**Folding quadcopter that carries a gamma spectrometer**

**Who and why**
- Civil-protection and decommissioning teams map radiation and look for lost sources. They need to do it from the air, working out of a van.

**Targets**
- Payload 6 kg; take-off mass 18 kg at most. Ready to fly with the spectrometer: under 16 kg.
- 45 minutes of slow survey with the spectrometer.
- Total thrust twice the take-off weight.
- Up to 2.0 m across, propellers turning. Packed, with spectrometer and legs off, within 1.1 m square. Arms and legs need no tools.
- 200 mm free under the spectrometer on the ground.
- Landing at 1.5 m/s, fully loaded, without damage.

**Safety**
- Releasing an arm takes two deliberate actions.
- Losing one battery lead must not bring the aircraft down.
- The motors can be stopped independently of the autopilot.

**Must work with**
- Our detector: crystal can 58 mm across and 56 long; photomultiplier 51 by 90; its base 56 by 35.
- The housing may take a tenth at most of 60 keV gammas in front of the crystal.
- The satellite receiver gives heading from two antennas at least 0.5 m apart.
- The pilot sees ahead at dusk and is warned of obstacles at flying height.

**Environment**
- Up to 40 °C, drizzle in flight. The spectrometer is hosed down after use: IP65 to IEC 60529.

**Volume, cost, shop**
- 30 a year. Works cost €25,000 with detector; part-specific tooling €5,000 in all.
- We are a small maker of unmanned aircraft and instruments, with machining, sheet metal, welding, composite lay-up, several kinds of 3D printing, vacuum forming and electronics assembly. Moulders, founders, forges, extruders and finishers nearby take small orders.

# The design

**Four rotors inside two metres**

Twice 18 kg over four rotors is 2 × 18 × 9.81 / 4 = 88 N each. My mass budget is 12 kg with batteries and 2.2 kg of probe, so a survey needs 35 N a rotor.

The brief asks for four rotors, and the width limit supports that. With 60 mm between tip circles and 2.0 m overall, six propellers can be 0.63 m across and sweep 1.85 m²; four can be 0.79 m and sweep 1.98 m². Four also save two arms and two hinges.

I don't go to the full 0.79 m. At 88 N a 716 mm propeller ideally needs 830 W, so about 1.19 kW at 70 % efficiency. With a thrust coefficient of 0.08 it turns at 3,500 rpm, which makes 3.2 N m. The bought outrunner gives 3.5 N m at peak and 1.8 N m continuously. A 0.79 m propeller would ask for 3.6 N m. So I take bought 28.2-inch folding blades, driven directly. Hovering at 18 kg takes about 1.6 N m.

The motors hang upside down, with the propellers under the arms. The two satellite antennas can then stand on the rear arms just inboard of the motors, 0.69 m apart. A rotor above the arm would strike them there.

**An arm that thrust can't unfold**

An arm that folds downward has its hinge axis across the thrust moment's path, and its latch must hold that moment. I fold the arms sideways about a nearly upright 5 mm pin, so thrust has no leverage about the pin.

The joint must still carry bending: 88 N × 357 mm = 31 N m. The faces bear near their top edge, about 17 mm above the latch, so pin and latch together pull 1,850 N, roughly 930 N each.

Brief and safety both want two actions. A sprung hook catches by itself on a steel stem. That stem belongs to a wing screw, whose 20° taper wedges into the hook, bolts it and draws the faces together. At 1.2 N m, or 46 N on each side of the 30 mm wing, the draw is an estimated 1,000 N, still to be measured. An 18 mm knob would take half the torque and draw only 500 N, less than the latch's share. The wing turns under the hinge barrel. Three turns release the taper; only then does the lever open. The lever's spring gives 14 N at 16 mm from its pin, so a thumb in its dimple, 16.5 mm from the pin, needs about 14 N to start.

The hinge halves and latches are milled from 7075-T6, whose harder faces suit a joint that slides and wedges at every fold. The hinge pins are hardened 420 stainless, in bronze bushes. The wing screws are of the same hardened steel: backed off against its stop with 1.2 N m, a screw's thin tip sees about 420 MPa, more than annealed 303 stainless bears.

The arm tubes are bought carbon, 30 by 27 mm. At the outer hub clamp they see 88 N × 470 mm = 41 N m, or 45 MPa. At the key hole in the hinge, with a factor of three for the hole, it is about 110 MPa. The same tubes in aluminium would add about 0.28 kg.

**The hub and what hangs round it**

Two laser-cut 3 mm aluminium plates, 46 mm apart, hold the arms between milled clamps at radii of 28 and 92 mm. The outer clamp takes 88 × 538 / 64 = 740 N, which is 370 N for each of its two M3 bolts. Flat plates need no tooling and take threads for the electronics.

One large battery would be simpler, but the motors' full 7.2 kW at 44.4 V is 162 A, too much for one 90 A plug, and one loose lead would end the flight. Two 11 Ah packs work in parallel, each with its own plug, current sensor and 70 A fuse. The probe has the place under the hub, so the packs sit either side of it, strapped into printed trays.

Hovering with the probe ideally takes 4 × 207 = 830 W. At 52 % overall that is 1.6 kW, or 36 A, which either pack can supply alone. Using 80 % of 22 Ah gives 29 minutes. Forty-five minutes would take about 34 Ah, so at least a third pack of 1.9 kg. That is 16.1 kg with the probe, just over the limit, and still only 36 minutes; 12 kg plus 6 kg already makes 18. I keep the payload and miss the time.

The legs are 20 by 16 mm carbon tubes, splayed at 30°. Each pushes into a slit socket with a thumb screw and a ball-lock pin, so no tool is needed. Webs tie the hub plates together above the sockets.

**Keeping water out and gammas in**

The probe's nose is 2.5 mm of PA12. That is 0.25 g/cm² and, at 0.2 cm²/g, takes 5 % at 60 keV. Aluminium of that thickness would take 17 %. An aluminium bulkhead behind the nose carries the threads. An O-ring seals it in front and a foam gasket behind; a second gasket seals the lid. The gaskets are squeezed from 3 mm to 2 mm, with metal flanges as stops.

The probe hangs in two milled yokes on four rubber dampers, held by two M4 cross bolts; its one lead unplugs. If a damper tears, a keeper screw catches its yoke. The dampers unscrew from below with the probe off.

**Thirty sets and €5,000 of tooling**

I expect a mould for the canopy alone to use up the tooling money. So canopy, nose panel, trays and probe housings are printed in nylon powder, which also gives their bosses, lips and lead-ins in one piece. Loaded metal parts are milled or turned from stock. Motors, controllers, blades, avionics, lidar and detector parts are bought.

The lamp lenses sit on warm copper, at an estimated 87 °C on a 40 °C day, so they are polycarbonate.

**Leads through a folding joint**

Each arm's supply and signal leads run inside its tubes. In the outer tube they lie in a loose three-turn twist, the slack that folding draws on. At the hub a slit rubber bush grips them. They rise through the centre of the power board and plug in on top, each supply behind 50 A of fuse. All four throttle lines pass through a termination unit with its own cell and receiver.

**Putting it together**

Each outer arm is built aside with its motor and controller. The lower plate gets its bolts as standing studs, then dampers, yokes, trays and clamps; the inner arms drop in and the upper plate closes the hub. The outer arms' leads are drawn through with their plugs on before the hinges are pinned. Electronics and canopy follow, then legs, probe and batteries. The propellers go on last.

**Check against the brief**

Some changes asked for below aren't in the model that follows. Diodes, faster windings, and stronger fuses and plugs hold up its release; their weight must be saved elsewhere.

- Payload and take-off mass: 6 kg and 18 kg on budget, with nothing to spare, so not shown until a finished aircraft is weighed. Pack sensors, wing screws and the last 20 mm of the outer tubes cost 36 g; wide windows in the electronics deck and bores through the propeller hubs and plates save 37 g. With the probe: met, 14.2 kg.
- 45 minutes: missed; about 29 minutes of hover. Would two flights do for the buyer? Until the answer is in, this stays open.
- Twice the weight in thrust: with charged packs not proven, as 3.2 of 3.5 N m rests on the assumed 70 % efficiency, so thrust and torque must be measured before release; missed on nearly spent ones, as 3,500 rpm at 100 rpm/V takes 35 V before any losses. At 52 % overall it draws 6.4 kW, or 72 A a pack, just above the 70 A fuses, so it is only for short peaks. Meeting it on spent packs takes a faster motor winding, about 140 rpm/V, and fuses and plugs for 91 A each at 35 V. They must come together, as the winding alone would overload the 70 A fuses. The larger plugs' brackets and their notches in the canopy have to be worked out.
- Width: met, 1.85 m. Packed: met, 0.93 m square over the motor housings, with the blades folded back along the arms.
- No tools for arms and legs: met. The probe's bolts need a key.
- Clearance under the probe: met, 227 mm to the screw heads of its foot.
- Landing at 1.5 m/s: to be tested. It brings 20 J; I estimate that the legs store 33 J before they break.
- Two actions to release an arm: met. One lead lost: met for hovering on charged packs, which takes 51 A at 18 kg. On a nearly spent one, at 35 V, it is about 65 A, too near the 70 A fuse to count as met; the stronger fuses are needed here too. At full thrust the other fuse would blow at 144 A, so the autopilot must be set to hold the draw to 70 A as soon as one pack's current sensor reads nothing. Whether it is quick enough is to be tested. Independent stop: met.
- Detector fit: met, with 181 mm between the cushions and a 64 mm bore for the 58 mm can. Loss at 60 keV: met, 5 % square through the wall. Antenna spacing: met, 0.69 m.
- Camera, lamps and lidar are fitted; dusk view and warning are to be tested.
- 40 °C and drizzle: to be tested; the canopy sheds rain but isn't sealed. IP65: to be tested, printed walls included.
- Cost and tooling: not costed; the parts list, detector included, and any special tooling have to be priced before release. Printing, flat plates and bought drives serve them.

Other weak spots are mine too. At full thrust the latch's share of 930 N comes close to the estimated draw of 1,000 N. If the draw measures lower, the hinge faces may part slightly at the bottom; hovering at 18 kg the share is 460 N. I have to measure the draw before release, and change the wing or the taper if it falls short. Seen from above, the blade tips pass about 26 mm from the battery trays' corners, a little below them, so blade flex needs watching in the first runs. Outer tubes 20 mm shorter would leave only 6 mm. The packs must be plugged in equally charged. Unequal ones can start a fire, so each needs an ideal diode, its heat to be worked out.

design.py (build123d, millimetres) builds the pieces and their assembly, and ends with product, the parts list, where each made piece names the folder of its shop programs. Its other words: bodies: what moves as one, the first standing still; joins: how the copies of a body hold; joints: a tree, each at 0 in the pose drawn; stops: copies that meet at the end of a range; followers: pushed along until they touch; springs: their two ends; cables: drawn only; order: each copy with the way it comes from, and how far; show: about six seconds of the product at work; yearly: how many are made in a year; spec: the ratings, loads, sizes and flows of such a product; drives: what moves each axis; tools: tool points with their payload; balances: it walks, flies, swims or balances. Part 1 of 4:

FILE: design.py
"""Folding quadcopter with a gamma spectrometer under its belly. The nose points to -y."""
import math
from functools import cache

from build123d import *


# ---- Fasteners: clearance holes, pitches, and heads (across, high, key)
CLEAR = {3: 3.4, 4: 4.5, 5: 5.5}
PITCH = {3: 0.5, 4: 0.7, 5: 0.8, 8: 1.25}
CAP_HEAD = {3: (5.5, 3, 2.5), 4: (7, 4, 3), 5: (8.5, 5, 4)}
BUTTON_HEAD = {3: (5.7, 1.65, 2), 4: (7.6, 2.2, 2.5)}
SUNK_HEAD = {3: (6.72, 1.86, 2), 4: (8.96, 2.48, 2.5)}
LEAD = 0.5  # lead-in chamfer of seats and spigots
BLEND = 5.2  # inside corners of milled outlines
INSERT_D, INSERT_LEN, LONG_INSERT = 4, 6, 8
SPACER_LEN, SPACER_STUD, SPACER_AF = 12, 5, 5.5
BOARD_T, BOARD_HOLE = 1.6, 3.2

# ---- Hub
PLATE_T, LOWER_Z, HUB_GAP = 3, 357, 46
FLOOR_Z = LOWER_Z + PLATE_T
UPPER_Z = FLOOR_Z + HUB_GAP
ROOF_Z = UPPER_Z + PLATE_T
LOWER_FRONT, LOBE_R, LOBE_HALF, WING_HALF = 78, 97, 25, 51
WING_WINDOW = (149, 36, 56)  # centre, length, width
WELL, LOWER_WELL_D = 44, 36  # cable well between the inner clamps
CAMERA_WAY, PROBE_WAY, WAY_D = (0, -52), (0, 112), 10
GROMMET_D, GROMMET_BORE, GROMMET_LIP = 13, 5, 1
VENT_X, VENT_Y, VENT = 94, (-32, -21, 21, 32), (8, 5)
CLAMP_R, CLAMP_T, CLAMP_W, CLAMP_BOLT, CLAMP_GAP = (28, 92), 8, 46, 19.5, 0.3
CLAMP_EYE, CLAMP_EYE_Y, CLAMP_EYE_Z, CLAMP_BOLT_LEN = 4, 13, 5.5, 60
DOWEL_D, DOWEL_LEN = 3, 8  # clocks and stops the inner tube in its inner clamp

# ---- Arms: 1 front right, 2 rear left, 3 front left, 4 rear right
HEADINGS, DIHEDRAL = (225, 45, 315, 135), 5
RISE = math.tan(math.radians(DIHEDRAL))
ARM_Z = FLOOR_Z + HUB_GAP / 2 - RISE * sum(CLAMP_R) / 2
CLAMP_SHORT, CLAMP_TALL = (ARM_Z + RISE * r - FLOOR_Z for r in CLAMP_R)
TUBE_D, TUBE_BORE, TUBE_PLAY = 30, 27, 0.08  # roll-wrapped carbon, ground 0.05 to 0.1 under its seats
KEY_AT, KEY_HOLE, KEY_SEAT = 28, 3.1, (6, 0.3)  # a screw from below clocks and keeps a tube in each seat: from the mouth; hole in the tube; spot face
TUBE_START, HINGE_S, MOTOR_S = 22, 209, 566
TWIST_R, TWIST_TURNS = 7.5, 3  # of the leads in the outer tube
ARM_LEADS = {"plus": (4, 150), "minus": (4, 30), "signal": (2.5, 270), "coax": (2, 90)}  # diameter, and angle about the tube
TUBE_BUSH_LEN, TUBE_BUSH_GRIP, TUBE_BUSH_SLIT = 3, 0.6, 0.3  # over the tube's bore, which shuts its slits on the leads

# ---- Fold hinge, from the face where its halves meet
BARREL_D, ROOT_LEN, OUTER_LEN, SOCKET_DEPTH, HINGE_WAY = 36, 46, 51, 37, 24
LUG_Y, LUG_Z, LUG_SCREW_Y, LUG_SCREWS = 23.5, (-4, 11), 19.5, (5.5, 14.5)
SAW_D, SLIT_W, SLIT_Z, SLIT_AT, SLIT_Y = 40, 1, 5, 16, 33
CROSS_SLIT_AT, CROSS_SLIT_Y = 20, 31
PIVOT_Y, PIVOT_D, EAR_R, EAR_Z, FORK_HALF, FORK_BACK, FORK_R = 24.5, 5, 6, 17, 10, 6.6, 3.2
FLANGE_T, FLANGE_REACH, TONGUE_LEN, TONGUE_HALF, BUSH_D = 9.5, 12.5, 12, 9.9, 7
BUSH = (BUSH_D - 0.04, PIVOT_D, 2 * TONGUE_HALF, 0.25)  # outside, bore, length, chamfer
FOLD = round(math.degrees(math.acos(-FORK_BACK / math.hypot(TONGUE_LEN, EAR_R)) - math.atan(EAR_R / TONGUE_LEN)), 1)  # the tongue's corner meets the back of the fork
LATCH_Y, LATCH_X, CATCH_X, LATCH_PIN_D, HOOK_PLAY = -23, 17, -6.5, 4, 0.2
CHEEK_Y, CHEEK_Z, CHEEK_LEN, LATCH_T, LATCH_SLOT = -29, 8, 23, 8, 8.2
E_CLIP = {PIVOT_D: (4, 9, 0.7), LATCH_PIN_D: (3.2, 7, 0.6)}  # DIN 6799 by its pin: groove, outside, thickness
HINGE_PIN, LATCH_PIN = (PIVOT_D, 2 * EAR_Z, 8, 1.5), (LATCH_PIN_D, 2 * CHEEK_Z, 6, 1)  # hole, grip, head across and high
PIN_PLAY, PIN_FLOAT, PIN_TAIL, PIN_RELIEF = 0.03, 0.15, 2.6, (0.8, 0.2)  # relief under the head: width, depth
HINGE_SEAL, HINGE_SEAL_GROOVE = (27, 1.5), (2.1, 1.25)  # bore, cord; width, depth
LATCH_SWING, LATCH_TAIL, LATCH_BACK, LATCH_R, LATCH_EYE = 13, 31, -5.5, 1.6, 3.8
HOOK_NOSE, HOOK_BACK, HOOK_ROUND = 7, -9, 8
HOOK_DEPTH, HOOK_UNDERCUT = 2.8, 6  # the face leans over the catch by this angle, so that load draws the hook in
# The safety screw's stem is the catch. Screwed home with 1.2 N m, its taper wedges into a cove of the hook: it takes up all play, draws the faces together
# with about 1,000 N and bolts the latch. Backed off, it leaves the hook on the plain stem, and a lock nut on its tip is the stop, as the thread still drives it there. It is never taken out.
SAFETY_M, SAFETY_TURNS, SAFETY_RELIEF = 8, 3, (6.2, 5)  # relief: across, wide
SAFETY_TIP, SAFETY_TIP_RELIEF = (3, 5), (2.3, 1)  # the lock nut seats on the stem's shoulder: thread, length; relief across, wide
SAFETY_FOOT, SAFETY_KNOB = -13, (30, 5, 6.5)  # the underside of its cheek; the wing, across, high and thick, turns below the barrel
TAPER_D, TAPER_ANGLE, TAPER_SPARE, COVE_D = 6.6, 20, 1.5, 7  # angle a side; spare: travel left for tolerance and wear, 0.55 at the hook
TAPER_Z, SAFETY_TRAVEL = -LATCH_T / 2, SAFETY_TURNS * PITCH[SAFETY_M]
KNOB_Z, SAFETY_NUT_Z = -BARREL_D / 2 - TAPER_SPARE - 0.5, CHEEK_Z + SAFETY_TRAVEL
# Folded, the arm lies on its stop by its own weight, and a ball plunger in the tongue drops into the lower ear. A pull on the arm lifts the ball out.
PLUNGER_AT, PLUNGER, PLUNGER_BALL, PLUNGER_STROKE = (8, 2.1), (5, 14), 3, 0.9  # from the hinge pin; thread, length
DETENT, DETENT_D, PLUNGER_WAY = 0.5, 2.2, (5.1, 8)  # how far the ball drops; its seat; the clearance above the plunger's thread
PLUNGER_Z = PLUNGER_STROKE - DETENT - FORK_HALF
PADDLE_X, PADDLE_H, PADDLE_RISE, PADDLE_Y, DIMPLE_X, DIMPLE = 9, 15, 2, -0.6, 16.5, (9, 9, 0.6)
LATCH_ROOM = -BARREL_D / 2 - LATCH_Y
TAIL_Y = (LATCH_ROOM - LATCH_TAIL * math.sin(math.radians(LATCH_SWING))) / math.cos(math.radians(LATCH_SWING))
SPRING_X, SPRING_D, SPRING_WIRE, SPRING_COILS, SPRING_FREE, SPRING_SEAT_D = 16, 6.5, 0.9, 5, 14.1, 7.5  # 6.5 N/mm, 14 N with the latch shut
SEAT_IN_BARREL, SEAT_IN_LATCH = 1.5, 4.8
SPRING_LEN = LATCH_ROOM + SEAT_IN_BARREL + SEAT_IN_LATCH - PADDLE_Y

# ---- Motor housing, from where the motor's axis crosses the tube's
POD_D, POD_TOP, POD_FOOT, POD_ROOM_D, POD_CEILING = 89, 14, -7, 83, 11.5
NECK_X, NECK_D, MOUTH_X, RING_X, TUBE_END_X = -46, 35, -90, -53, -50
POD_WAY, POD_WAY_Z, POD_WAY_LEN, POD_BUSH_LEN = (20, 13), 2, 11, 9  # passes the controller's XT60 plug
CAP_SCREW_X, CAP_SCREW_Y, CAP_EAR_R, CAP_EAR_T, CAP_SEAT_D, SCALLOP_R = (-78, -65), 19.3, 4.2, 6, 6.4, 3.2
POD_SCREW_R, POD_BOSS_R, PILOT_D, PILOT_T = 37, 4.5, 85, 1.5
FINS, FIN_PITCH, FIN_T, FIN_LEN, FIN_H, FIN_X = 10, 5.5, 2, 28, 2, 1.5
LIGHT_X, LIGHT = 34.5, (18, 7)
ESC, ESC_EAR_Y, ESC_BOSS_Z = (54, 34, 11.5), 22, 2
CONE_D, CONE_Z, PAD_D, PAD_Z, DISH_D, DISH_Z = (88, 74), -14, 50, -16, 64, -12
NOTCH_W, NOTCH_Y, NOTCH_THROUGH, NOTCH_Z, NOTCH_R, PHASE_Y = 13, 29.8, 38, (-24, -9), 2.1, 34.5
ANTENNA_X, ANTENNA_D, ANTENNA_Z, SADDLE_T, COAX_WAY, COAX_BORE = -71.5, (24, 22), (30, 44, 86), 4, 7, 4.6
SADDLE_SLEEVE = (5, 3.2, 6)  # outside, bore, length
SMA_D, SMA_PITCH, SMA_LEN, SMA_AF, SMA_HEX = 6.35, 0.706, 6, 8, 6  # SMA jack, 1/4-36 UNS

# ---- Motor, bought complete and balanced; its bearings aren't drawn
MOTOR_D, MOTOR_BOLT_R, MOTOR_THREAD, SPIGOT_D = 85, 18, 9.5, 26
BASE_TOP, BASE_WEB, BASE_RIM, RIM_ID, BASE_SHOULDER_D = -18, -20, -25.7, 81, 50
STATOR_D, STATOR_ID, STATOR_Z, SLOTS, POLES = 77, 46, (-37.5, -27.5), 36, 42
RING_ID, RING_Z, MAGNET_T = 82, (-39, -26.3), 2
BELL_Z, BELL_WEB, BELL_ID, BELL_HUB_D, BELL_HUB_Z = -46, -43.5, 80, 32, -40
BASE_VENTS, BELL_VENTS = (12, 33, 10), (8, 28, 16)  # count, radius, diameter
GILLS, GILL_W, GILL_SAW_D, GILL_DEPTH, BASE_GILL_Z, BELL_GILL_Z = 12, 0.8, 20, 3, (-20.8, -22.5, -24.2), (-40.6, -42.4)
SHAFT_D, SHAFT_PLAY, SHAFT_COLLAR_D, SHAFT_HEAD_D, SHAFT_HEAD_T = 12, 0.04, 15, 16, 3  # its head is the propeller's pilot

# ---- Propeller, 28.2 x 9.2 inch
PROP_ANGLES, PROP_TURNS = (-42, -37, -48, -50), (1, 1, -1, -1)
BLADE_X, HUB_W, HUB_T, PROP_BOLT_R, POST_R, HUB_BORE = 24, 26, 6.5, 11.5, 3, 14
HUB_PLATE_T = 6  # thick enough to seat the disc springs
BLADE_T, BLADE_ROOT, WASHER_T, WASHER_D = 8, 11, 0.8, 20
SHOULDER_D, SHOULDER_LEN, SHOULDER_M, SHOULDER_THREAD = 6, 16, 5, 6
BLADE_BUSH, POST_H = (8, SHOULDER_D, BLADE_T), 8  # the post stands clear of the plate
# The plate slides on the two shoulder screws, and disc springs under their heads press it on the blade roots with 460 N each. The roots have no float:
# their faces bear up to 8 N m of lift moment, and the PTFE washers leave 0.5 N m of friction at the pivot.
DISC, DISC_SET, DISCS, DISC_SEAT_D = (12.5, 6.2, 0.7), 0.85, 3, 13  # DIN 2093 A 12.5: outside, bore, thick; 1.0 high when free; stacked in series
ROOT_STACK = BLADE_T + 2 * WASHER_T
DISC_SEAT = ROOT_STACK + HUB_PLATE_T + DISCS * DISC_SET - SHOULDER_LEN
BLADE_Z = BELL_Z - HUB_T - ROOT_STACK / 2
HUB_PLATE_Z = BELL_Z - HUB_T - ROOT_STACK - HUB_PLATE_T
# from the pivot; leading edge y, z; trailing edge y, z; thickness
BLADE_ROWS = [(17, 10.2, 0, -10.2, 0, 7.4), (32, 14, 2, -16, -4, 7.6), (52, 20, 4, -30, -17, 7.5), (78, 24, 4.5, -38, -23, 6.5), (120, 25, 5, -38, -15, 5.5),
              (180, 22, 6, -32, -6, 4.5), (250, 18, 7, -23, 0, 3.2), (295, 15, 8, -17, 4, 2.4), (318, 12, 7.5, -14, 4, 2.4), (328, 5, 1, -14, -1, 3), (334, -2, -10, -11, -11, 3)]

# ---- Undercarriage
SKID_X, SKID_Z, SKID_D, SKID_LEN = 282, 17, 25, 456
SKID_BORE, LEG_BORE = 23, 16
LEG_D, LEG_ANGLE, LEG_FOOT, LEG_TOP, LEG_MOUTH, LEG_PIN_AT, LEG_PIN_D = 20, 30, 15, 374, 338, 365, 5
LEG_SIN, LEG_COS = math.sin(math.radians(LEG_ANGLE)), math.cos(math.radians(LEG_ANGLE))
FOOT_D, FOOT_LEN, FOOT_END, FOOT_BORE = 34, 30, 5, 24.2
TEE_D, TEE_LEN, TEE_POST_D, TEE_H, TEE_WEB, GLUE_GAP = 31, 140, (30, 26), 66, 18, 0.15  # the post at its foot and at its top
TEE_EDGE, TEE_ROUND = ((60, 15), (35, 39), (15, TEE_H)), 2  # the web's hollow edge: start, middle, end
TEE_WINDOWS = ([(17, 53), (17, 21), (32, 32)], [(37, 29), (25, 19), (47, 19)], [(16, 12), (16, -10), (42, -10)], [(24, 11), (50, 11), (61, -10), (51, -10)])
SOCKET_W, SOCKET_BACK, SOCKET_TOP_X, SOCKET_SCREW_X, SOCKET_SCREW_Y, SOCKET_THREAD = 30, 18, (62, 111), (68, 96), 8.5, 9.2
JAW_W, JAW_ROOT, JAW_SAW_D, JAW_SAW_X = 25, 4, 80, -35.5  # the socket's jaws are thinned, and freed by a cross slit
WEB, WEB_WINDOW = (40, 8), (16, 28)  # between the plates, over each socket
PINCH_X, PINCH_Z, PINCH_R, KNOB, PINCH_SAW_X = -16, 7, 6.5, (16, 3.5), -28

# ---- Batteries
PACK_X, PACK, PACK_Z, PACK_CAP = 147, (59, 176, 82), 365, 56
BOOT = (44, 16, 3)  # where the leads leave a pack: wide, high, proud
TRAY_WALL, TRAY_H, PAD_T, TRAY_SCREW = 2, 10, 2, (24, 40)
PACK_PLAY, TRAY_LEAD, TRAY_END = 1.5, 1.2, (28, 4, 24)  # room to swell, a side; lead-in; end stops wide, thick, high
TRAY_HALF = PACK[0] / 2 + PACK_PLAY + TRAY_WALL
WING_X = PACK_X + TRAY_HALF - TRAY_WALL - 0.2
STRAP_T, STRAPS, STRAP_TAB = 1.2, ((8, 38), (-35, 10)), (30, 2)  # y, width; the end that laps over, long and thick
GUARD_DROP, STRAP_SLOT = 1, 5  # the tray's rounded guards reach under the plate and keep the straps off its edges
BALANCE_AT, BALANCE = (131, -122, 443), (8, 25, 14)

# ---- Canopy
CANOPY_X, CANOPY_Y, CORNER_X, CORNER_Y, CANOPY_R = 102, 126, 57, 90, 14
CANOPY_WALL_H, CANOPY_H, CANOPY_BEVEL, CANOPY_T = 43.5, 52.5, 10, 2
CANOPY_SCREW = (62, 111)
PANEL_W, PANEL_H, PANEL_DEPTH, PANEL_R, PANEL_SCREW_X, SEAM = 90, 38, 12, 9, 16, 0.3
LAP, LAP_T = 2.5, 1.5  # a lip behind each seam of the canopy turns rain away
RECESS, EYE_Z, LAMP_X, LAMP_D, LAMP_LEN, LAMP_BOARD_Y = (84, 23, 10), 24, 30, 20, 13, 22
LAMP_BOARD, LAMP_BOARD_EYE, LAMP_SCREW, LAMP_PLUG_Y = (84, 28), 16, (15, -9.5), 8
CAMERA_D, CAMERA_HEAD_D, CAMERA_HEAD_LEN, CAMERA_LEN = 14, 17, 9, 22
XT90, XT90_ALONG, XT90_Z, XT90_PITCH, XT90_IN, XT90_OUT = (10, 21), 0.72, 16, 10.9, 14, 19
INLET_WALL, INLET_R, INLET_EAR_X, INLET_EAR = 3, 5, 12, (8, 5)  # the socket's bracket; its ears, across and thick
PLUG_GRIP = 0.015  # a plug's nose in its socket, a side
LIDAR_Y, LIDAR_D, LIDAR_MOUNT_D, LIDAR_Z, LIDAR_SCREW_R = -87, 37.5, (51, 40), (15, 19.5, 38), 22
LIDAR_SCREWS, LIDAR_LOOKS = (-55, 65, 185), -20
LIDAR_FLOOR, LIDAR_FOOT_X, LIDAR_THREAD = 4, 13, 5
LIDAR_WAY, UPSTAND_D, DRAIN, DRAINS = (14, 18), 16.6, (3, 1.5), (95, 135)  # in the roof and in the mount; a dam round the roof's hole; grooves under the mount

# ---- Avionics
POWER_BOARD, BOARD_WAY_D, STACK_AT, SHEET_T = (96, 104), 34, (26, 47), 3
DECK, DECK_NOTCH = (144, 106), (40, 14)
THROTTLE_AT, BOARD_PLUG_X, CONVERTER_TAP_Y = (28, 4.5), 10, 14  # where leads plug into the power board
CONVERTER_TAPS = ((1, 1), (1, -1), (-1, 1), (-1, -1))  # side and end: each channel of the payload converter, and of the avionics converter
TERMINAL_AT, TERMINAL_PIN, TERMINAL_BARREL, TERMINAL_Z = (11, -44.5), 5, (9, 12), 4.7  # of the two leads from the main fuse block
POWER_Z = ROOF_Z + SPACER_LEN
DECK_Z = POWER_Z + BOARD_T + SPACER_LEN
XT60, XT60_R, XT60_PITCH, XT60_SOCKET_LEN, XT60_PLUG_LEN = (8.2, 15.6), 44, 7.2, 9.5, 16  # XT60PW: it lies on the board, its mouth toward the centre
XT60_PIN_R, XT60_PIN_D = XT60_R + 7.65, 2.7
AUTOPILOT, GEL, GEL_AT = (44, 85, 13), (10, 5), (14, 33)
JACK, JACK_Z = (8, 3, 5), 9  # a module's latching socket: wide, deep, high; above its foot
PILOT_JACKS, RADIO_JACKS, TERMINATOR_JACKS = (-14.25, -4.75, 4.75, 14.25), (-12, 0, 12), (-10, 10)  # in each end
WHIP_X, WHIP_Y, WHIP, WHIP_THREAD, SMA_NUT_T = (44, -44, -21), 112, (9, 80), 11, 2  # two antennas of the radio and one of the terminator hang under the tail, below both plates
EAR_OUT, EAR_T = 4, 2  # the screw ears of the bought modules
RADIO, RADIO_X = (38, 64, 18), 52
TERMINATOR, CONVERTER, CONVERTER_X, RECEIVER, RECEIVER_Y = (36, 64, 15), (26, 50, 14), 72, (34, 56, 12), 82
FUSE, FUSE_Y, PAYLOAD_FUSE, PAYLOAD_FUSE_AT = (24, 76, 22), -77, (14, 22, 12), (89, 76)
CLIP_AT, CLIP, CLIP_REACH = (64, 60), (7, 5, 8), 7.5  # grips the probe's lead: outside, bore, width

# ---- Payload mount
YOKE_Y, YOKE_LEN, YOKE_W, YOKE_Z, YOKE_H, YOKE_WING_X, YOKE_WING_T, YOKE_KNEE = 62, 40, 44, 324, 31.5, 51, 5, (34, 17)
YOKE_CHEEK_LEN, RAIL_W, RAIL_TOP, CROSS_Y, CROSS_Z = 17, 32, 9, 73, 4
RAIL_PLAY, RAIL_LEAD, CHANNEL_LEAD = 0.15, 2, 1  # a side; lead-ins of lug and channel
FENCE_T, FENCE_H = 5, (16, 25)  # ahead of the rear yoke and behind it; the taller meets the camera if the probe is offered backward
YOKE_POCKET, YOKE_POCKET_Z, LOW_CAMERA_Z, CAMERA_SCREW_Y = (16, 28), 12, 21, 4.5
DAMPER_AT, DAMPER_D, DAMPER_H, DAMPER_STUD, DAMPER_THREAD = (42, 55), 15, 25, 6, 6
CLINCH = (7.9, 2, 5.4, 0.9)  # M4 clinch nut for a damper's stud: body across and high, shank across and long
DAMPER_DISC = (DAMPER_D, 4.3, LOWER_Z - YOKE_Z - YOKE_WING_T - DAMPER_H)
KEEPER_AT, KEEPER_SLEEVE, KEEPER_WAY, KEEPER_THREAD = (15, 4), (8, 5.2, 10), 12, 10.5  # catches the yoke if a damper tears
SMALL_WASHER, WASHER, LARGE_WASHER = (7, 3.2, 0.5), (9, 4.3, 0.8), (15, 5.3, 1.2)  # ISO 7089 M3 and M4, DIN 9021 M5

# ---- Probe, about its own axis
PROBE_Z, NOSE_D, NOSE_T, NOSE_Y, FLANGE_Y, BULKHEAD_Y, BODY_END = 278, 69, 2.5, -170, -68, (-56, -45), 235
SQUARE, SQUARE_R, NOSE_SCREW, BULKHEAD_BORE = 88, 8, 35.5, 62
BODY_W, BODY_Z, BODY_R, BODY_T, BODY_SCREW, LID_T = 84, (-33, 41), 10, 3, (36, 22), 4
GASKET_T, GASKET_GAP = 3, LONG_INSERT - INSERT_LEN  # free and fitted: the inserts' flanges are its stops
STOP_D, BODY_BOSS, LID_SLEEVE = 6, 10, (5, 3.2, LID_T)  # a steel sleeve in the lid carries each screw's force to its flange
ORING_ID, ORING_CORD = 66, 3
PROBE_FOOT, PROBE_FOOT_SCREW, FOOT_THREAD, BODY_SCREW_SEAT, NOSE_THREAD = (92, 32, 5), 25, 6.5, 5, 7
CAN_D, CAN_LEN, PMT_D, PMT_LEN, HV_D, HV_LEN, PIN_CIRCLE, PIN_LEN = 58, 56, 51, 90, 56, 35, 32, 14
CUSHION, CUSHION_GAP, COLLAR_T, COLLAR_BORE, COLLAR_Y = (60, 40, 6), 4, 6, 55.5, (-156, -122, -100, -66)
SENSOR, SENSOR_Y, SENSOR_WAY = (2, 10, 4), -136, 5  # the thermistor on the crystal's can; the gap for it and its leads in collars, cushion and ledge
CAN_Y = NOSE_Y + NOSE_T + CUSHION_GAP
LEDGE_Y = CAN_Y + CAN_LEN + PMT_LEN + HV_LEN + CUSHION_GAP
SLED_W, SLED_Y, SLED_Z, SLED_PAD_X = 60, (32, 233), -24, 18
PREAMP, PREAMP_Y, PREAMP_SCREW, PREAMP_PLUG_X, SENSOR_PLUG_X = (54, 50), 66, (22, 20), (-12.5, -2, 10), 11
CARD, CARD_Y, CARD_SCREW, PATCH, PATCH_Y = (56, 72), 140, (24.5, 29), (22, 32, 10), 200
PORTS = {"Probe power socket": (-22, 20, 12), "Probe network socket": (13, 14, 20), "Probe USB socket": (-15, -5, 16)}  # x, z, thread
PORT_COLLAR, PLUG_LEN = 2.5, 16
COIL_R, COIL_Z, COIL_PITCH, COIL_TURNS = 20, 10, 4, 2  # the tube base's lead, long enough to be plugged with the sled drawn out

LOW = (Align.CENTER, Align.CENTER, Align.MIN)
CUT = Mode.SUBTRACT
UP, DOWN, OUT, BACK, FORE, AFT = (0, 0, 1), (0, 0, -1), (1, 0, 0), (-1, 0, 0), (0, -1, 0), (0, 1, 0)


# ---------------------------------------------------------------- features
def polar(r, angle):
    return r * math.cos(math.radians(angle)), r * math.sin(math.radians(angle))


def corners(x, y):
    return [(x, y), (-x, y), (-x, -y), (x, -y)]


def circle_of(r, count, start=0):
    return [polar(r, start + 360 * k / count) for k in range(count)]


def along(at, way):
    return Plane(at, z_dir=way).location


def at_y(y):
    """The XZ plane at that y; it faces forward."""
    return Plane.XZ.offset(-y)


def figure(points, plane=Plane.XY, radius=0):
    with BuildSketch(plane) as sketch:
        Polygon(*points, align=None)
        if radius:
            fillet(sketch.vertices(), radius)
    return sketch.sketch


def turned(profile, mode=Mode.ADD):
    """Revolves a profile of (radius, z) about z."""
    revolve(figure(profile, Plane.XZ), Axis.Z, mode=mode)


def boss(d, at, way, length, mode=Mode.ADD):
    with Locations(along(at, way)):
        Cylinder(d / 2, length, align=LOW, mode=mode)


def bore(d, at, way, depth, lead=0):
    boss(d, at, way, depth, CUT)
    if lead:
        with Locations(along(at, way)):
            Cone(d / 2 + lead, d / 2, lead, align=LOW, mode=CUT)


def countersunk(d, at, way, depth):
    bore(CLEAR[d], at, way, depth, (SUNK_HEAD[d][0] - CLEAR[d]) / 2)


def tapped(d, at, way, depth):
    """A blind thread, drilled three pitches deeper."""
    bore(d, at, way, depth)
    bore(d - PITCH[d], at, way, depth + 3 * PITCH[d])


def block(x, y, z, mode=Mode.ADD):
    with Locations((sum(x) / 2, sum(y) / 2, sum(z) / 2)):
        Box(abs(x[1] - x[0]), abs(y[1] - y[0]), abs(z[1] - z[0]), mode=mode)


def holes(points, d):
    with Locations(*points):
        Circle(d / 2, mode=CUT)


def blend(radius):
    """Rounds the inside corners of the sketch in hand."""
    offset(amount=radius)
    offset(amount=-radius)


def ring(od, bore_d, length):
    with BuildPart() as part:
        with BuildSketch():
            Circle(od / 2)
            Circle(bore_d / 2, mode=CUT)
        extrude(amount=length)
    return part.part


def sleeve(od, bore_d, length, edge=0.3):
    with BuildPart() as part:
        add(ring(od, bore_d, length))
        chamfer(part.edges().filter_by(GeomType.CIRCLE), edge)
    return part.part


# ---------------------------------------------------------------- where things sit
ARMS = [Pos(0, 0, ARM_Z) * Rot(0, 0, heading) * Rot(0, -DIHEDRAL, 0) for heading in HEADINGS]
SPOKES = [Rot(0, 0, heading) for heading in HEADINGS]
HINGES = [arm * Pos(HINGE_S, 0, 0) for arm in ARMS]
PODS = [arm * Pos(MOTOR_S, 0, 0) for arm in ARMS]
ROTORS = [pod * Rot(0, 0, angle - heading) for pod, angle, heading in zip(PODS, PROP_ANGLES, HEADINGS)]
BLADES = [rotor * Rot(0, 0, half) * Pos(BLADE_X, 0, BLADE_Z) for rotor in ROTORS for half in (0, 180)]
SIDES = [Rot(0, 0, 0), Rot(0, 0, 180)]
LEGS = [side * Pos(SKID_X, 0, SKID_Z) * Rot(0, -LEG_ANGLE, 0) for side in SIDES]
SOCKETS = [leg * Pos(0, 0, LEG_MOUTH) for leg in LEGS]
YOKES = [side * Pos(0, -YOKE_Y, YOKE_Z) for side in SIDES]
PROBE, CANOPY = Pos(0, 0, PROBE_Z), Pos(0, 0, ROOF_Z)
LIDAR = Pos(0, LIDAR_Y, ROOF_Z + CANOPY_H)
FLIP = Rot(0, 180, 0)
CORNER_TURN = math.degrees(math.atan2(CANOPY_Y - CORNER_Y, CANOPY_X - CORNER_X))
XT90_X, XT90_Y = CORNER_X + XT90_ALONG * (CANOPY_X - CORNER_X), -CANOPY_Y + XT90_ALONG * (CANOPY_Y - CORNER_Y)
INLETS = [Pos(s * XT90_X, XT90_Y, XT90_Z) * Rot(0, 0, s * CORNER_TURN) * Rot(90, 0, 0) for s in (1, -1)]

CLAMP_BOLTS = [tuple((spoke * Pos(r, y, 0)).position)[:2] for spoke in SPOKES for r in CLAMP_R for y in (CLAMP_BOLT, -CLAMP_BOLT)]
SOCKET_SCREWS = [(s * x, y) for s in (1, -1) for x in SOCKET_SCREW_X for y in (SOCKET_SCREW_Y, -SOCKET_SCREW_Y)]
WEBS = corners(sum(SOCKET_SCREW_X) / 2, SOCKET_SCREW_Y)
KEEPERS = [tuple((yoke * Pos(*KEEPER_AT, 0)).position)[:2] for yoke in YOKES]
INLET_EARS = [(s * INLET_EAR_X, -XT90_IN / 2) for s in (1, -1)]
INLET_SCREWS = [tuple((inlet * Pos(x, 0, z)).position)[:2] for inlet in INLETS for x, z in INLET_EARS]
LIDAR_FEET = [(LIDAR_FOOT_X, 0), (-LIDAR_FOOT_X, 0)]
TRAY_SCREWS = [(s * PACK_X + x, y) for s in (1, -1) for x, y in corners(*TRAY_SCREW)]
DAMPERS = [(s * DAMPER_AT[0], e * DAMPER_AT[1]) for e in (-1, 1) for s in (1, -1)]
PANEL_SCREWS = [(s * PANEL_SCREW_X, PANEL_DEPTH / 2 - CANOPY_Y) for s in (1, -1)]
STACK = corners(*STACK_AT)
WHIPS = [(x, WHIP_Y) for x in WHIP_X]
TERMINALS = [(s * TERMINAL_AT[0], TERMINAL_AT[1]) for s in (1, -1)]
HINGE_KEYS, POD_KEY_X = (KEY_AT - ROOT_LEN, OUTER_LEN - KEY_AT), MOUTH_X + KEY_AT
PLUNGER_XY = PLUNGER_AT[0], PIVOT_Y + PLUNGER_AT[1]
DETENT_XY = tuple((Pos(0, PIVOT_Y) * Rot(0, 0, FOLD) * Pos(*PLUNGER_AT)).position)[:2]
COVE = Pos(CATCH_X - LATCH_X - TAPER_D / 2, 0, TAPER_Z) * Rot(0, TAPER_ANGLE, 0) * Pos(COVE_D / 2, 0, 0)  # in the latch: its wall lies along the taper
LUG_SCREW_X = [u - ROOT_LEN for u in LUG_SCREWS], [OUTER_LEN - u for u in LUG_SCREWS]
CAP_SCREWS = [(x, y) for x in CAP_SCREW_X for y in (CAP_SCREW_Y, -CAP_SCREW_Y)]
POD_SCREWS, MOTOR_SCREWS, PROP_SCREWS = (circle_of(r, 4, 45) for r in (POD_SCREW_R, MOTOR_BOLT_R, PROP_BOLT_R))
ESC_SCREWS = [(0, ESC_EAR_Y), (0, -ESC_EAR_Y)]
BLADE_PIVOTS = [(BLADE_X, 0), (-BLADE_X, 0)]
BASE_GILLS = [360 * k / GILLS for k in range(GILLS) if 360 * k / GILLS != 90]  # the phase leads pass at 90 degrees
BASE_HOLES = [polar(BASE_VENTS[1], angle) for angle in BASE_GILLS]
CONVERTERS = [(s * CONVERTER_X, 0) for s in (1, -1)]
PLATE_MODULE_SCREWS = [(x, e * (CONVERTER[1] / 2 + EAR_OUT)) for x, _ in CONVERTERS for e in (1, -1)] + [(s * (size[1] / 2 + EAR_OUT), y) for size, y in ((RECEIVER, RECEIVER_Y), (FUSE, FUSE_Y)) for s in (1, -1)]
PLATE_MODULE_SCREWS += [(PAYLOAD_FUSE_AT[0], PAYLOAD_FUSE_AT[1] + e * (PAYLOAD_FUSE[1] / 2 + EAR_OUT)) for e in (1, -1)]
CLIP_SCREW = [(CLIP_AT[0] - CLIP_REACH, CLIP_AT[1])]
DECK_MODULE_SCREWS = [(s * RADIO_X, e * (RADIO[1] / 2 + EAR_OUT)) for s in (1, -1) for e in (1, -1)]
SLED_POSTS = [(x, PREAMP_Y + y) for x, y in corners(*PREAMP_SCREW)] + [(x, CARD_Y + y) for x, y in corners(*CARD_SCREW)]
PATCH_SCREWS = [(s * (PATCH[1] / 2 + EAR_OUT), PATCH_Y) for s in (1, -1)]
INNER_TUBE_LEN = HINGE_S - ROOT_LEN + SOCKET_DEPTH - TUBE_START
OUTER_TUBE_START = HINGE_S + OUTER_LEN - SOCKET_DEPTH
OUTER_TUBE_LEN = MOTOR_S + TUBE_END_X - OUTER_TUBE_START
COAX_AT = MOTOR_S + ANTENNA_X - OUTER_TUBE_START
CARD_Z = SLED_Z + SHEET_T + SPACER_LEN
BULKHEAD_MID = sum(BULKHEAD_Y) / 2


def in_socket(x, z):
    """A point of the left side, in the frame of its leg socket."""
    dx, dz = x - SKID_X, z - SKID_Z
    return dx * LEG_COS + dz * LEG_SIN, dz * LEG_COS - dx * LEG_SIN - LEG_MOUTH


# ---------------------------------------------------------------- hub
def make_lower_plate():
    near, far = (LOBE_R - LOBE_HALF) / math.sqrt(2), (LOBE_R + LOBE_HALF) / math.sqrt(2)
    quarter = [(WING_X, WING_HALF), (near + far - WING_HALF, WING_HALF), (near, far), (near - far + LOWER_FRONT, LOWER_FRONT)]
    half = quarter + [(-x, y) for x, y in reversed(quarter)]
    strap_x = 2 * PACK_X - WING_X - STRAP_SLOT / 2
    with BuildPart() as part:
        with BuildSketch():
            add(figure(half + [(-x, -y) for x, y in half], radius=3))
            with Locations((WING_WINDOW[0], 0), (-WING_WINDOW[0], 0)):
                RectangleRounded(*WING_WINDOW[1:], 6, mode=CUT)
            for y, width in STRAPS:
                with Locations((strap_x, y), (-strap_x, y)):
                    SlotCenterToCenter(width + 1, STRAP_SLOT, rotation=90, mode=CUT)
            holes([(0, 0)], LOWER_WELL_D)
            holes([CAMERA_WAY], WAY_D)
            holes(KEEPERS, KEEPER_WAY)
            holes(SOCKET_SCREWS, CLEAR[4])
            holes(DAMPERS, CLINCH[2])
            holes(TRAY_SCREWS + CLAMP_BOLTS, 3)  # the clamp bolts are screwed through, and stand as studs while the hub is built
        extrude(amount=PLATE_T)
    return part.part


def canopy_outline(inset=0, z=0):
    """The canopy's eight sides, so far inside its wall."""
    turn = math.radians(CORNER_TURN)
    side = CANOPY_X - inset, CORNER_Y - inset * math.tan(math.pi / 4 - turn / 2)
    end = CORNER_X - inset * math.tan(turn / 2), CANOPY_Y - inset
    half = [side, end, (-end[0], end[1]), (-side[0], side[1])]
    return figure(half + [(-x, -y) for x, y in half], Plane.XY.offset(z), CANOPY_R - inset)


def make_upper_plate():
    with BuildPart() as part:
        with BuildSketch():
            add(canopy_outline(-1))
            RectangleRounded(WELL, WELL, 4, rotation=45, mode=CUT)
            with Locations(*[(s * VENT_X, y) for s in (1, -1) for y in VENT_Y]):
                SlotOverall(*VENT, rotation=90, mode=CUT)
            holes([CAMERA_WAY, PROBE_WAY], WAY_D)
            holes(WHIPS, SMA_D + 0.25)
            holes(CLAMP_BOLTS + corners(*CANOPY_SCREW) + PANEL_SCREWS, CLEAR[3])
            holes(STACK + PLATE_MODULE_SCREWS + INLET_SCREWS + CLIP_SCREW, 3)
        extrude(amount=PLATE_T)
        for x, y in SOCKET_SCREWS:
            countersunk(4, (x, y, PLATE_T), DOWN, PLATE_T)
    return part.part


def root_clamp(height):
    """Half a tube clamp; its seat rises with the arm."""
    with BuildPart() as part:
        block((-CLAMP_T / 2, CLAMP_T / 2), (-CLAMP_W / 2, CLAMP_W / 2), (-height, -CLAMP_GAP))
        with Locations(Rot(0, 90 - DIHEDRAL, 0)):
            Cylinder(TUBE_D / 2, 2 * CLAMP_T, mode=CUT)
        for side in (1, -1):
            bore(CLEAR[3], (0, side * CLAMP_BOLT, 0), DOWN, height)
            bore(CLAMP_EYE, (CLAMP_T / 2, side * CLAMP_EYE_Y, CLAMP_EYE_Z - height), BACK, CLAMP_T)
    return part.part


def make_tall_clamp():
    return root_clamp(CLAMP_TALL)


def make_short_clamp():
    with BuildPart() as part:
        add(root_clamp(CLAMP_SHORT))
        bore(DOWEL_D, (0, 0, -CLAMP_SHORT), UP, CLAMP_SHORT, 0.3)
    return part.part


# ---------------------------------------------------------------- arm
def make_inner_tube():
    """Along z; its underside is +x."""
    slope = math.radians(DIHEDRAL)
    with BuildPart() as part:
        add(sleeve(TUBE_D - TUBE_PLAY, TUBE_BORE, INNER_TUBE_LEN))
        bore(KEY_HOLE, (0, 0, CLAMP_R[0] / math.cos(slope) - TUBE_START), (1, 0, -RISE), TUBE_D)
        bore(KEY_HOLE, (0, 0, HINGE_S + HINGE_KEYS[0] - TUBE_START), OUT, TUBE_D)
    return part.part


def make_outer_tube():
    with BuildPart() as part:
        add(sleeve(TUBE_D - TUBE_PLAY, TUBE_BORE, OUTER_TUBE_LEN))
        bore(COAX_WAY, (0, 0, COAX_AT), BACK, TUBE_D)  # for the antenna's lead
        for s in (HINGE_S + HINGE_KEYS[1], MOTOR_S + POD_KEY_X):
            bore(KEY_HOLE, (0, 0, s - OUTER_TUBE_START), OUT, TUBE_D)
    return part.part


def key_thread(x, d):
    """For the screw that clocks a tube, in the underside of a barrel of that diameter."""
    bore(KEY_SEAT[0], (x, 0, KEY_SEAT[1] - d / 2), DOWN, d / 2)
    bore(3, (x, 0, 0), DOWN, d)


def hinge_section(x, lug=False, cheeks=0, knuckle=0, reach=EAR_R):
    """The barrel at x with its clamp lug, its latch cheeks down to that level, or a knuckle of that half height which reaches so far past the pin."""
    lugs = [(LUG_Y, *LUG_Z)] * lug + [(CHEEK_Y, cheeks, CHEEK_Z)] * bool(cheeks) + [(PIVOT_Y + reach, -knuckle, knuckle)] * bool(knuckle)
    with BuildSketch(Plane.YZ.offset(x)) as sketch:
        Circle(BARREL_D / 2)
        for y, z0, z1 in lugs:
            with Locations((y / 2, (z0 + z1) / 2)):
                Rectangle(abs(y), z1 - z0)
        blend(BLEND)
    return sketch.sketch


def hinge_collar(mouth, way):
    """The tube's seat from the mouth inward, slit for two screws to draw it shut."""
    bore(TUBE_D, (mouth, 0, 0), (way, 0, 0), SOCKET_DEPTH, LEAD)
    bore(HINGE_WAY, (0, 0, 0), (-way, 0, 0), abs(mouth), LEAD)
    bore(SAW_D, (mouth + way * SLIT_AT, SLIT_Y, SLIT_Z - SLIT_W / 2), UP, SLIT_W)
    block((mouth, mouth + way * SLIT_AT), (SLIT_Y - SAW_D / 2, LUG_Y), (SLIT_Z - SLIT_W / 2, SLIT_Z + SLIT_W / 2), CUT)
    bore(SAW_D, (mouth + way * CROSS_SLIT_AT, CROSS_SLIT_Y, 0), (way, 0, 0), SLIT_W)
    for u in LUG_SCREWS:
        bore(CLEAR[3], (mouth + way * u, LUG_SCREW_Y, SLIT_Z), UP, BARREL_D)
        bore(3, (mouth + way * u, LUG_SCREW_Y, SLIT_Z), DOWN, BARREL_D)
    key_thread(mouth + way * KEY_AT, BARREL_D)


def make_hinge_root():
    with BuildPart() as part:
        extrude(hinge_section(-ROOT_LEN, lug=True), ROOT_LEN + 2 * CATCH_X, OUT)
        extrude(hinge_section(2 * CATCH_X, lug=True, cheeks=SAFETY_FOOT), -2 * CATCH_X - FLANGE_T, OUT)
        extrude(hinge_section(-FLANGE_T, cheeks=SAFETY_FOOT, knuckle=EAR_Z, reach=FLANGE_REACH), FLANGE_T, OUT)
        boss(2 * EAR_R, (0, PIVOT_Y, -EAR_Z), UP, 2 * EAR_Z)
        with BuildSketch(Plane.YZ.offset(-FORK_BACK)):
            with Locations((PIVOT_Y - EAR_R - FORK_R, 0)):
                RectangleRounded(BARREL_D, 2 * FORK_HALF, FORK_R, align=(Align.MIN, Align.CENTER))
        extrude(amount=FORK_BACK + EAR_R, mode=CUT)
        block((2 * CATCH_X, 0), (CHEEK_Y, -BARREL_D / 2 - 0.2), (-LATCH_SLOT / 2, LATCH_SLOT / 2), CUT)
        hinge_collar(-ROOT_LEN, 1)
        bore(PIVOT_D, (0, PIVOT_Y, EAR_Z), DOWN, 2 * EAR_Z, 0.3)
        bore(LATCH_PIN_D, (CATCH_X, LATCH_Y, 0), UP, CHEEK_Z)
        bore(SAFETY_M, (CATCH_X, LATCH_Y, 0), DOWN, -SAFETY_FOOT)
        bore(DETENT_D, (*DETENT_XY, 0), DOWN, EAR_Z)
    return part.part


def make_hinge_outer():
    with BuildPart() as part:
        extrude(hinge_section(0, cheeks=-CHEEK_Z, knuckle=TONGUE_HALF), TONGUE_LEN, OUT)
        extrude(hinge_section(TONGUE_LEN, lug=True, cheeks=-CHEEK_Z), CHEEK_LEN - TONGUE_LEN, OUT)
        extrude(hinge_section(CHEEK_LEN, lug=True), OUTER_LEN - CHEEK_LEN, OUT)
        boss(2 * EAR_R, (0, PIVOT_Y, -TONGUE_HALF), UP, 2 * TONGUE_HALF)
        block((0, CHEEK_LEN), (CHEEK_Y, -BARREL_D / 2 - 0.2), (-LATCH_SLOT / 2, LATCH_SLOT / 2), CUT)
        hinge_collar(OUTER_LEN, -1)
        bore(BUSH_D, (0, PIVOT_Y, TONGUE_HALF), DOWN, 2 * TONGUE_HALF, 0.3)
        bore(LATCH_PIN_D, (LATCH_X, LATCH_Y, CHEEK_Z), DOWN, 2 * CHEEK_Z, 0.3)
        bore(PLUNGER[0], (*PLUNGER_XY, TONGUE_HALF), DOWN, 2 * TONGUE_HALF)
        bore(PLUNGER_WAY[0], (*PLUNGER_XY, TONGUE_HALF), DOWN, PLUNGER_WAY[1])
        with Locations(along((0, 0, 0), OUT)):  # the O-ring seals the joint once its faces are drawn together
            add(ring(HINGE_SEAL[0] + 2 * HINGE_SEAL_GROOVE[0], HINGE_SEAL[0], HINGE_SEAL_GROOVE[1]), mode=CUT)
        bore(SPRING_SEAT_D, (LATCH_X + SPRING_X, SEAT_IN_BARREL - BARREL_D / 2, 0), FORE, 2 * SEAT_IN_BARREL)
    return part.part


def pin_profile(d, grip, head_d, head_t):
    r, head, end = (d - PIN_PLAY) / 2, head_d / 2, -grip - PIN_TAIL
    return [(0, head_t), (head - 0.3, head_t), (head, head_t - 0.3), (head, 0), (r, 0), (r, end + LEAD), (r - LEAD, end), (0, end)]


def headed_pin(d, grip, head_d, head_t):
    """Hardened and ground, with a relief under its head and a groove for an E-clip."""
    groove_d, _, clip_t = E_CLIP[d]
    with BuildPart() as part:
        turned(pin_profile(d, grip, head_d, head_t))
        with Locations((0, 0, -PIN_RELIEF[0])):
            add(ring(head_d, d - 2 * PIN_RELIEF[1], PIN_RELIEF[0]), mode=CUT)
        with Locations((0, 0, -grip - PIN_FLOAT - clip_t)):
            add(ring(head_d, groove_d, clip_t + 0.1), mode=CUT)
    return part.part


def make_hinge_pin():
    return headed_pin(*HINGE_PIN)


def make_latch_pin():
    return headed_pin(*LATCH_PIN)


def make_hinge_bush():
    return sleeve(*BUSH)


def make_latch():
    """An undercut hook on a thumb lever. Its nose is a ramp that rides over the catch; its heel rests on the hinge."""
    hook, heel = CATCH_X - LATCH_X - LATCH_PIN_D / 2 - HOOK_PLAY, LATCH_ROOM - 0.2
    throat, lean, pad = -TAPER_D / 2 - 0.3, math.tan(math.radians(HOOK_UNDERCUT)), LATCH_BACK - PADDLE_RISE
    tip = hook + lean * HOOK_DEPTH
    outline = [(hook - HOOK_NOSE, throat), (hook - 2, HOOK_BACK), (-9, HOOK_BACK), (-2, LATCH_BACK), (4, LATCH_BACK), (11, pad), (LATCH_TAIL, pad), (LATCH_TAIL, TAIL_Y),
               (SPRING_X + 5, PADDLE_Y), (8, PADDLE_Y), (3, LATCH_EYE), (-10, LATCH_EYE), (-11, heel), (-15, heel), (-16, throat), (hook + lean * throat, throat), (tip, HOOK_DEPTH), (tip - 1, HOOK_DEPTH)]
    with BuildPart() as part:
        with BuildSketch() as sketch:
            Polygon(*outline, align=None)
            fillet(sketch.vertices().group_by(Axis.Y)[0], HOOK_ROUND)
            blend(LATCH_R)
            holes([(0, 0)], LATCH_PIN_D + 0.05)
        extrude(amount=PADDLE_H / 2, both=True)
        for side in (1, -1):
            block((-2 * LATCH_TAIL, PADDLE_X), (-LATCH_TAIL, LATCH_TAIL), (side * LATCH_T / 2, side * PADDLE_H), CUT)
        with Locations(COVE):
            Cylinder(COVE_D / 2, 2 * LATCH_T, mode=CUT)
        bore(SPRING_SEAT_D, (SPRING_X, PADDLE_Y, 0), FORE, SEAT_IN_LATCH)
        with BuildSketch(at_y(pad)):
            with Locations((DIMPLE_X, 0)):
                RectangleRounded(*DIMPLE[:2], 4)
        extrude(amount=-DIMPLE[2], mode=CUT)
    return part.part


def safety_profile():
    """From the tip to the knob, as it stands when it is tight."""
    stem, taper, crest, knob = (LATCH_PIN_D - 2 * PIN_PLAY) / 2, TAPER_D / 2, SAFETY_M / 2, SAFETY_KNOB[0] / 2
    stud, tip, start, end = SAFETY_TIP[0] / 2, SAFETY_NUT_Z + SAFETY_TIP[1], TAPER_Z - TAPER_SPARE, KNOB_Z - SAFETY_KNOB[1]
    return [(0, tip), (stud - 0.3, tip), (stud, tip - 0.3), (stud, SAFETY_NUT_Z), (stem, SAFETY_NUT_Z),
            (stem, TAPER_Z + (taper - stem) / math.tan(math.radians(TAPER_ANGLE))), (taper, TAPER_Z), (taper, start), (crest, start - crest + taper),
            (crest, KNOB_Z), (knob - LEAD, KNOB_Z), (knob, KNOB_Z - LEAD), (knob, end + LEAD), (knob - LEAD, end), (0, end)]


def make_safety_screw():
    """Threaded tip, stem, taper, thread and wing in one."""
    with BuildPart() as part:
        turned(safety_profile())
        with Locations((0, 0, KNOB_Z)):
            add(ring(SAFETY_M + 1, *SAFETY_RELIEF), mode=CUT)
        with Locations((0, 0, SAFETY_NUT_Z)):
            add(ring(SAFETY_M, *SAFETY_TIP_RELIEF), mode=CUT)
        for side in (1, -1):  # the turned head is milled down to a wing
            block((side * SAFETY_KNOB[2] / 2, side * SAFETY_KNOB[0]), (-SAFETY_KNOB[0], SAFETY_KNOB[0]), (KNOB_Z - 2 * SAFETY_KNOB[1], KNOB_Z), CUT)
    return part.part

def make_fold_plunger():
    """Its nose is on z = 0; the spring behind the ball isn't drawn"""
    r = PLUNGER_BALL / 2
    with BuildPart() as part:
        add(can(*PLUNGER, 0.3))
        with Locations((0, 0, r - PLUNGER_STROKE)):
            Sphere(r + 0.02, mode=CUT)
        bore(PLUNGER_BALL + 0.04, (0, 0, r - PLUNGER_STROKE), UP, r + PLUNGER_STROKE)
        key_socket(PLUNGER[0] / 2, PLUNGER[1], 2)
    return part.part


def make_plunger_ball():
    with BuildPart() as part:
        Sphere(PLUNGER_BALL / 2)
    return part.part


def make_latch_spring():
    return ring(SPRING_D, SPRING_D - 2 * SPRING_WIRE, SPRING_LEN)


# ---------------------------------------------------------------- motor housing
def neck_section():
    with BuildSketch(Plane.YZ.offset(MOUTH_X)) as sketch:
        Circle(NECK_D / 2)
        Rectangle(2 * (CAP_SCREW_Y + CAP_EAR_R), 2 * CAP_EAR_T)
        blend(BLEND)
    return sketch.sketch


def neck_plan(end, half=NECK_D / 2):
    """The tube socket from above, with two screw ears a side."""
    with BuildSketch() as sketch:
        with Locations(((MOUTH_X + end) / 2, 0)):
            Rectangle(end - MOUTH_X, 2 * half)
        with Locations(*CAP_SCREWS):
            Circle(CAP_EAR_R)
        blend(SCALLOP_R)
    return sketch.sketch


def pod_way(x, grow=0):
    with BuildSketch(Plane.YZ.offset(x)) as sketch:
        with Locations((0, POD_WAY_Z)):
            SlotOverall(POD_WAY[0] + 2 * grow, POD_WAY[1] + 2 * grow)
    return sketch.sketch


def make_motor_housing():
    with BuildPart() as part:
        extrude(neck_section(), NECK_X - MOUTH_X, OUT)
        extrude(neck_plan(NECK_X), NECK_D, both=True, mode=Mode.INTERSECT)
        block((MOUTH_X, RING_X), (-NECK_D, NECK_D), (-CLAMP_GAP, NECK_D), CUT)
        with BuildSketch(Plane.XY.offset(POD_FOOT)):
            Circle(POD_D / 2)
            Rectangle(-NECK_X, NECK_D, align=(Align.MAX, Align.CENTER))
            blend(BLEND)
        extrude(amount=POD_TOP - POD_FOOT)
        with BuildSketch(Plane.XY.offset(POD_TOP)):
            with Locations((FIN_X, 0)), GridLocations(FIN_PITCH, 0, FINS, 1):
                Rectangle(FIN_T, FIN_LEN)
        extrude(amount=FIN_H)
        with BuildSketch(Plane.XY.offset(POD_FOOT)):  # the controller's room
            Circle(POD_ROOM_D / 2)
            holes(POD_SCREWS, 2 * POD_BOSS_R + 0.5)
            offset(amount=-BLEND)
            offset(amount=BLEND)
        extrude(amount=POD_CEILING - POD_FOOT, mode=CUT)
        bore(PILOT_D, (0, 0, POD_FOOT), UP, PILOT_T + 0.2, LEAD)
        for x, y in ESC_SCREWS:
            boss(7, (x, y, ESC_BOSS_Z), UP, POD_CEILING - ESC_BOSS_Z)
            tapped(3, (x, y, ESC_BOSS_Z), UP, 7)
        for x, y in POD_SCREWS:
            bore(CLEAR[3], (x, y, POD_TOP), DOWN, POD_TOP - POD_FOOT)
        for x, y in CAP_SCREWS:
            bore(3, (x, y, 0), DOWN, NECK_D)
        with BuildSketch(Plane.XY.offset(POD_CEILING)):
            with Locations((LIGHT_X, 0)):
                SlotOverall(*LIGHT, rotation=90)
        extrude(amount=POD_TOP - POD_CEILING, mode=CUT)
        bore(TUBE_D, (MOUTH_X, 0, 0), OUT, TUBE_END_X - MOUTH_X, LEAD)
        extrude(pod_way(TUBE_END_X), POD_WAY_LEN, OUT, mode=CUT)
        key_thread(POD_KEY_X, NECK_D)
    return part.part


def socket_cap(coax):
    with BuildPart() as part:
        extrude(neck_section(), RING_X - SEAM - MOUTH_X, OUT)
        extrude(neck_plan(RING_X), NECK_D, both=True, mode=Mode.INTERSECT)
        split(bisect_by=Plane.XY.offset(CLAMP_GAP))
        bore(TUBE_D, (MOUTH_X, 0, 0), OUT, -MOUTH_X)
        for x, y in CAP_SCREWS:
            bore(CLEAR[3], (x, y, 0), UP, NECK_D)
            bore(CAP_SEAT_D, (x, y, CAP_EAR_T), UP, NECK_D)
        if coax:
            bore(COAX_WAY, (ANTENNA_X, 0, 0), UP, NECK_D)
    return part.part


def make_front_cap():
    return socket_cap(False)


def make_rear_cap():
    return socket_cap(True)


def make_antenna_saddle():
    start, end = MOUTH_X + 4, RING_X - 4
    with BuildPart() as part:
        boss(NECK_D + 5, (start, 0, 0), OUT, end - start)
        boss(ANTENNA_D[0], (ANTENNA_X, 0, 0), UP, ANTENNA_Z[0])
        split(bisect_by=Plane.XY.offset(CAP_EAR_T + SADDLE_T))
        for x, y in CAP_SCREWS:
            boss(2 * CAP_EAR_R + 0.6, (x, y, CAP_EAR_T + SADDLE_T - 1), UP, 3)
        bore(NECK_D + 2 * GLUE_GAP, (MOUTH_X, 0, 0), OUT, -MOUTH_X)
        for x, y in CAP_SCREWS:  # metal sleeves carry the screws' force to the cap
            bore(SADDLE_SLEEVE[0] + 0.2, (x, y, 0), UP, NECK_D)
            bore(CAP_SEAT_D - 0.2, (x, y, CAP_EAR_T + SADDLE_SLEEVE[2]), UP, NECK_D)
        boss(COAX_WAY - 0.4, (ANTENNA_X, 0, TUBE_D / 2 - 2), UP, 8)  # bushes the lead's way
        bore(COAX_BORE, (ANTENNA_X, 0, 0), UP, ANTENNA_Z[0])
        with BuildSketch(Plane.XY.offset(ANTENNA_Z[0])):  # keys the SMA jack
            with Locations((ANTENNA_X, 0)):
                RegularPolygon(SMA_AF / 2 + GLUE_GAP, 6, major_radius=False)
        extrude(amount=-SMA_HEX, mode=CUT)
    return part.part


def mount_profile():
    pilot = PILOT_D / 2 - 0.05
    return [(SPIGOT_D / 2 + LEAD, PAD_Z), (PAD_D / 2, PAD_Z), (PAD_D / 2, CONE_Z), (CONE_D[1] / 2, CONE_Z), (CONE_D[0] / 2, POD_FOOT - 0.8), (CONE_D[0] / 2, POD_FOOT), (pilot, POD_FOOT),
            (pilot, POD_FOOT + PILOT_T - LEAD), (pilot - LEAD, POD_FOOT + PILOT_T), (DISH_D / 2, POD_FOOT + PILOT_T), (DISH_D / 2, DISH_Z), (SPIGOT_D / 2, DISH_Z), (SPIGOT_D / 2, PAD_Z + LEAD)]


def lead_notch(z, end=POD_D, play=0):
    with BuildSketch(Plane.XY.offset(z)) as sketch:
        with Locations((0, (NOTCH_Y + end) / 2)):
            RectangleRounded(NOTCH_W - 2 * play, end - NOTCH_Y - 2 * play, NOTCH_R)
    return sketch.sketch


def make_motor_mount():
    with BuildPart() as part:
        turned(mount_profile())
        extrude(lead_notch(PAD_Z), NOTCH_Z[1] - PAD_Z, UP, mode=CUT)
        extrude(lead_notch(PAD_Z, NOTCH_THROUGH), -PAD_Z, UP, mode=CUT)
        for x, y in POD_SCREWS:
            bore(3, (x, y, 0), DOWN, -PAD_Z)
        for x, y in MOTOR_SCREWS:
            bore(CLEAR[4], (x, y, 0), DOWN, -PAD_Z)
    return part.part


def make_lead_guard():
    with BuildPart() as part:
        extrude(lead_notch(NOTCH_Z[0], play=0.15), NOTCH_Z[1] - NOTCH_Z[0] - 0.1, UP)
        boss(MOTOR_D, (0, 0, NOTCH_Z[0]), UP, -NOTCH_Z[0], Mode.INTERSECT)
        with BuildSketch(Plane.XY.offset(NOTCH_Z[0])):
            with Locations((0, PHASE_Y)):
                RectangleRounded(9.6, 5, 1.5)
        extrude(amount=-NOTCH_Z[0], mode=CUT)
    return part.part


# ---------------------------------------------------------------- motor
def gills(angles, levels):
    for z in levels:
        with Locations((0, 0, z)), Locations(*[polar(MOTOR_D / 2 - GILL_DEPTH + GILL_SAW_D / 2, angle) for angle in angles]):
            Cylinder(GILL_SAW_D / 2, GILL_W, mode=CUT)


def make_motor_base():
    spigot, seat, top, r, well = SPIGOT_D / 2 - 0.03, STATOR_ID / 2, PAD_Z + 2, (SHAFT_D + SHAFT_PLAY) / 2, SHAFT_COLLAR_D / 2 + 3
    with BuildPart() as part:
        turned([(well, top), (spigot - LEAD, top), (spigot, top - LEAD), (spigot, PAD_Z), (PAD_D / 2 - 1, PAD_Z), (PAD_D / 2 - 1, BASE_TOP), (MOTOR_D / 2 - LEAD, BASE_TOP), (MOTOR_D / 2, BASE_TOP - LEAD),
                (MOTOR_D / 2, BASE_RIM), (BASE_SHOULDER_D / 2, BASE_RIM), (BASE_SHOULDER_D / 2, STATOR_Z[1]), (seat, STATOR_Z[1]), (seat, STATOR_Z[0]), (r, STATOR_Z[0]), (r, PAD_Z), (well, PAD_Z)])
        with Locations((0, 0, BASE_RIM)):
            add(ring(RIM_ID, BASE_SHOULDER_D, BASE_WEB - BASE_RIM), mode=CUT)
        for x, y in BASE_HOLES:
            bore(BASE_VENTS[2], (x, y, BASE_TOP), DOWN, BASE_TOP - BASE_WEB)
        for x, y in MOTOR_SCREWS:
            tapped(4, (x, y, PAD_Z), DOWN, MOTOR_THREAD)
        extrude(lead_notch(NOTCH_Z[0]), BASE_TOP - NOTCH_Z[0], UP, mode=CUT)
        gills(BASE_GILLS, BASE_GILL_Z)
    return part.part
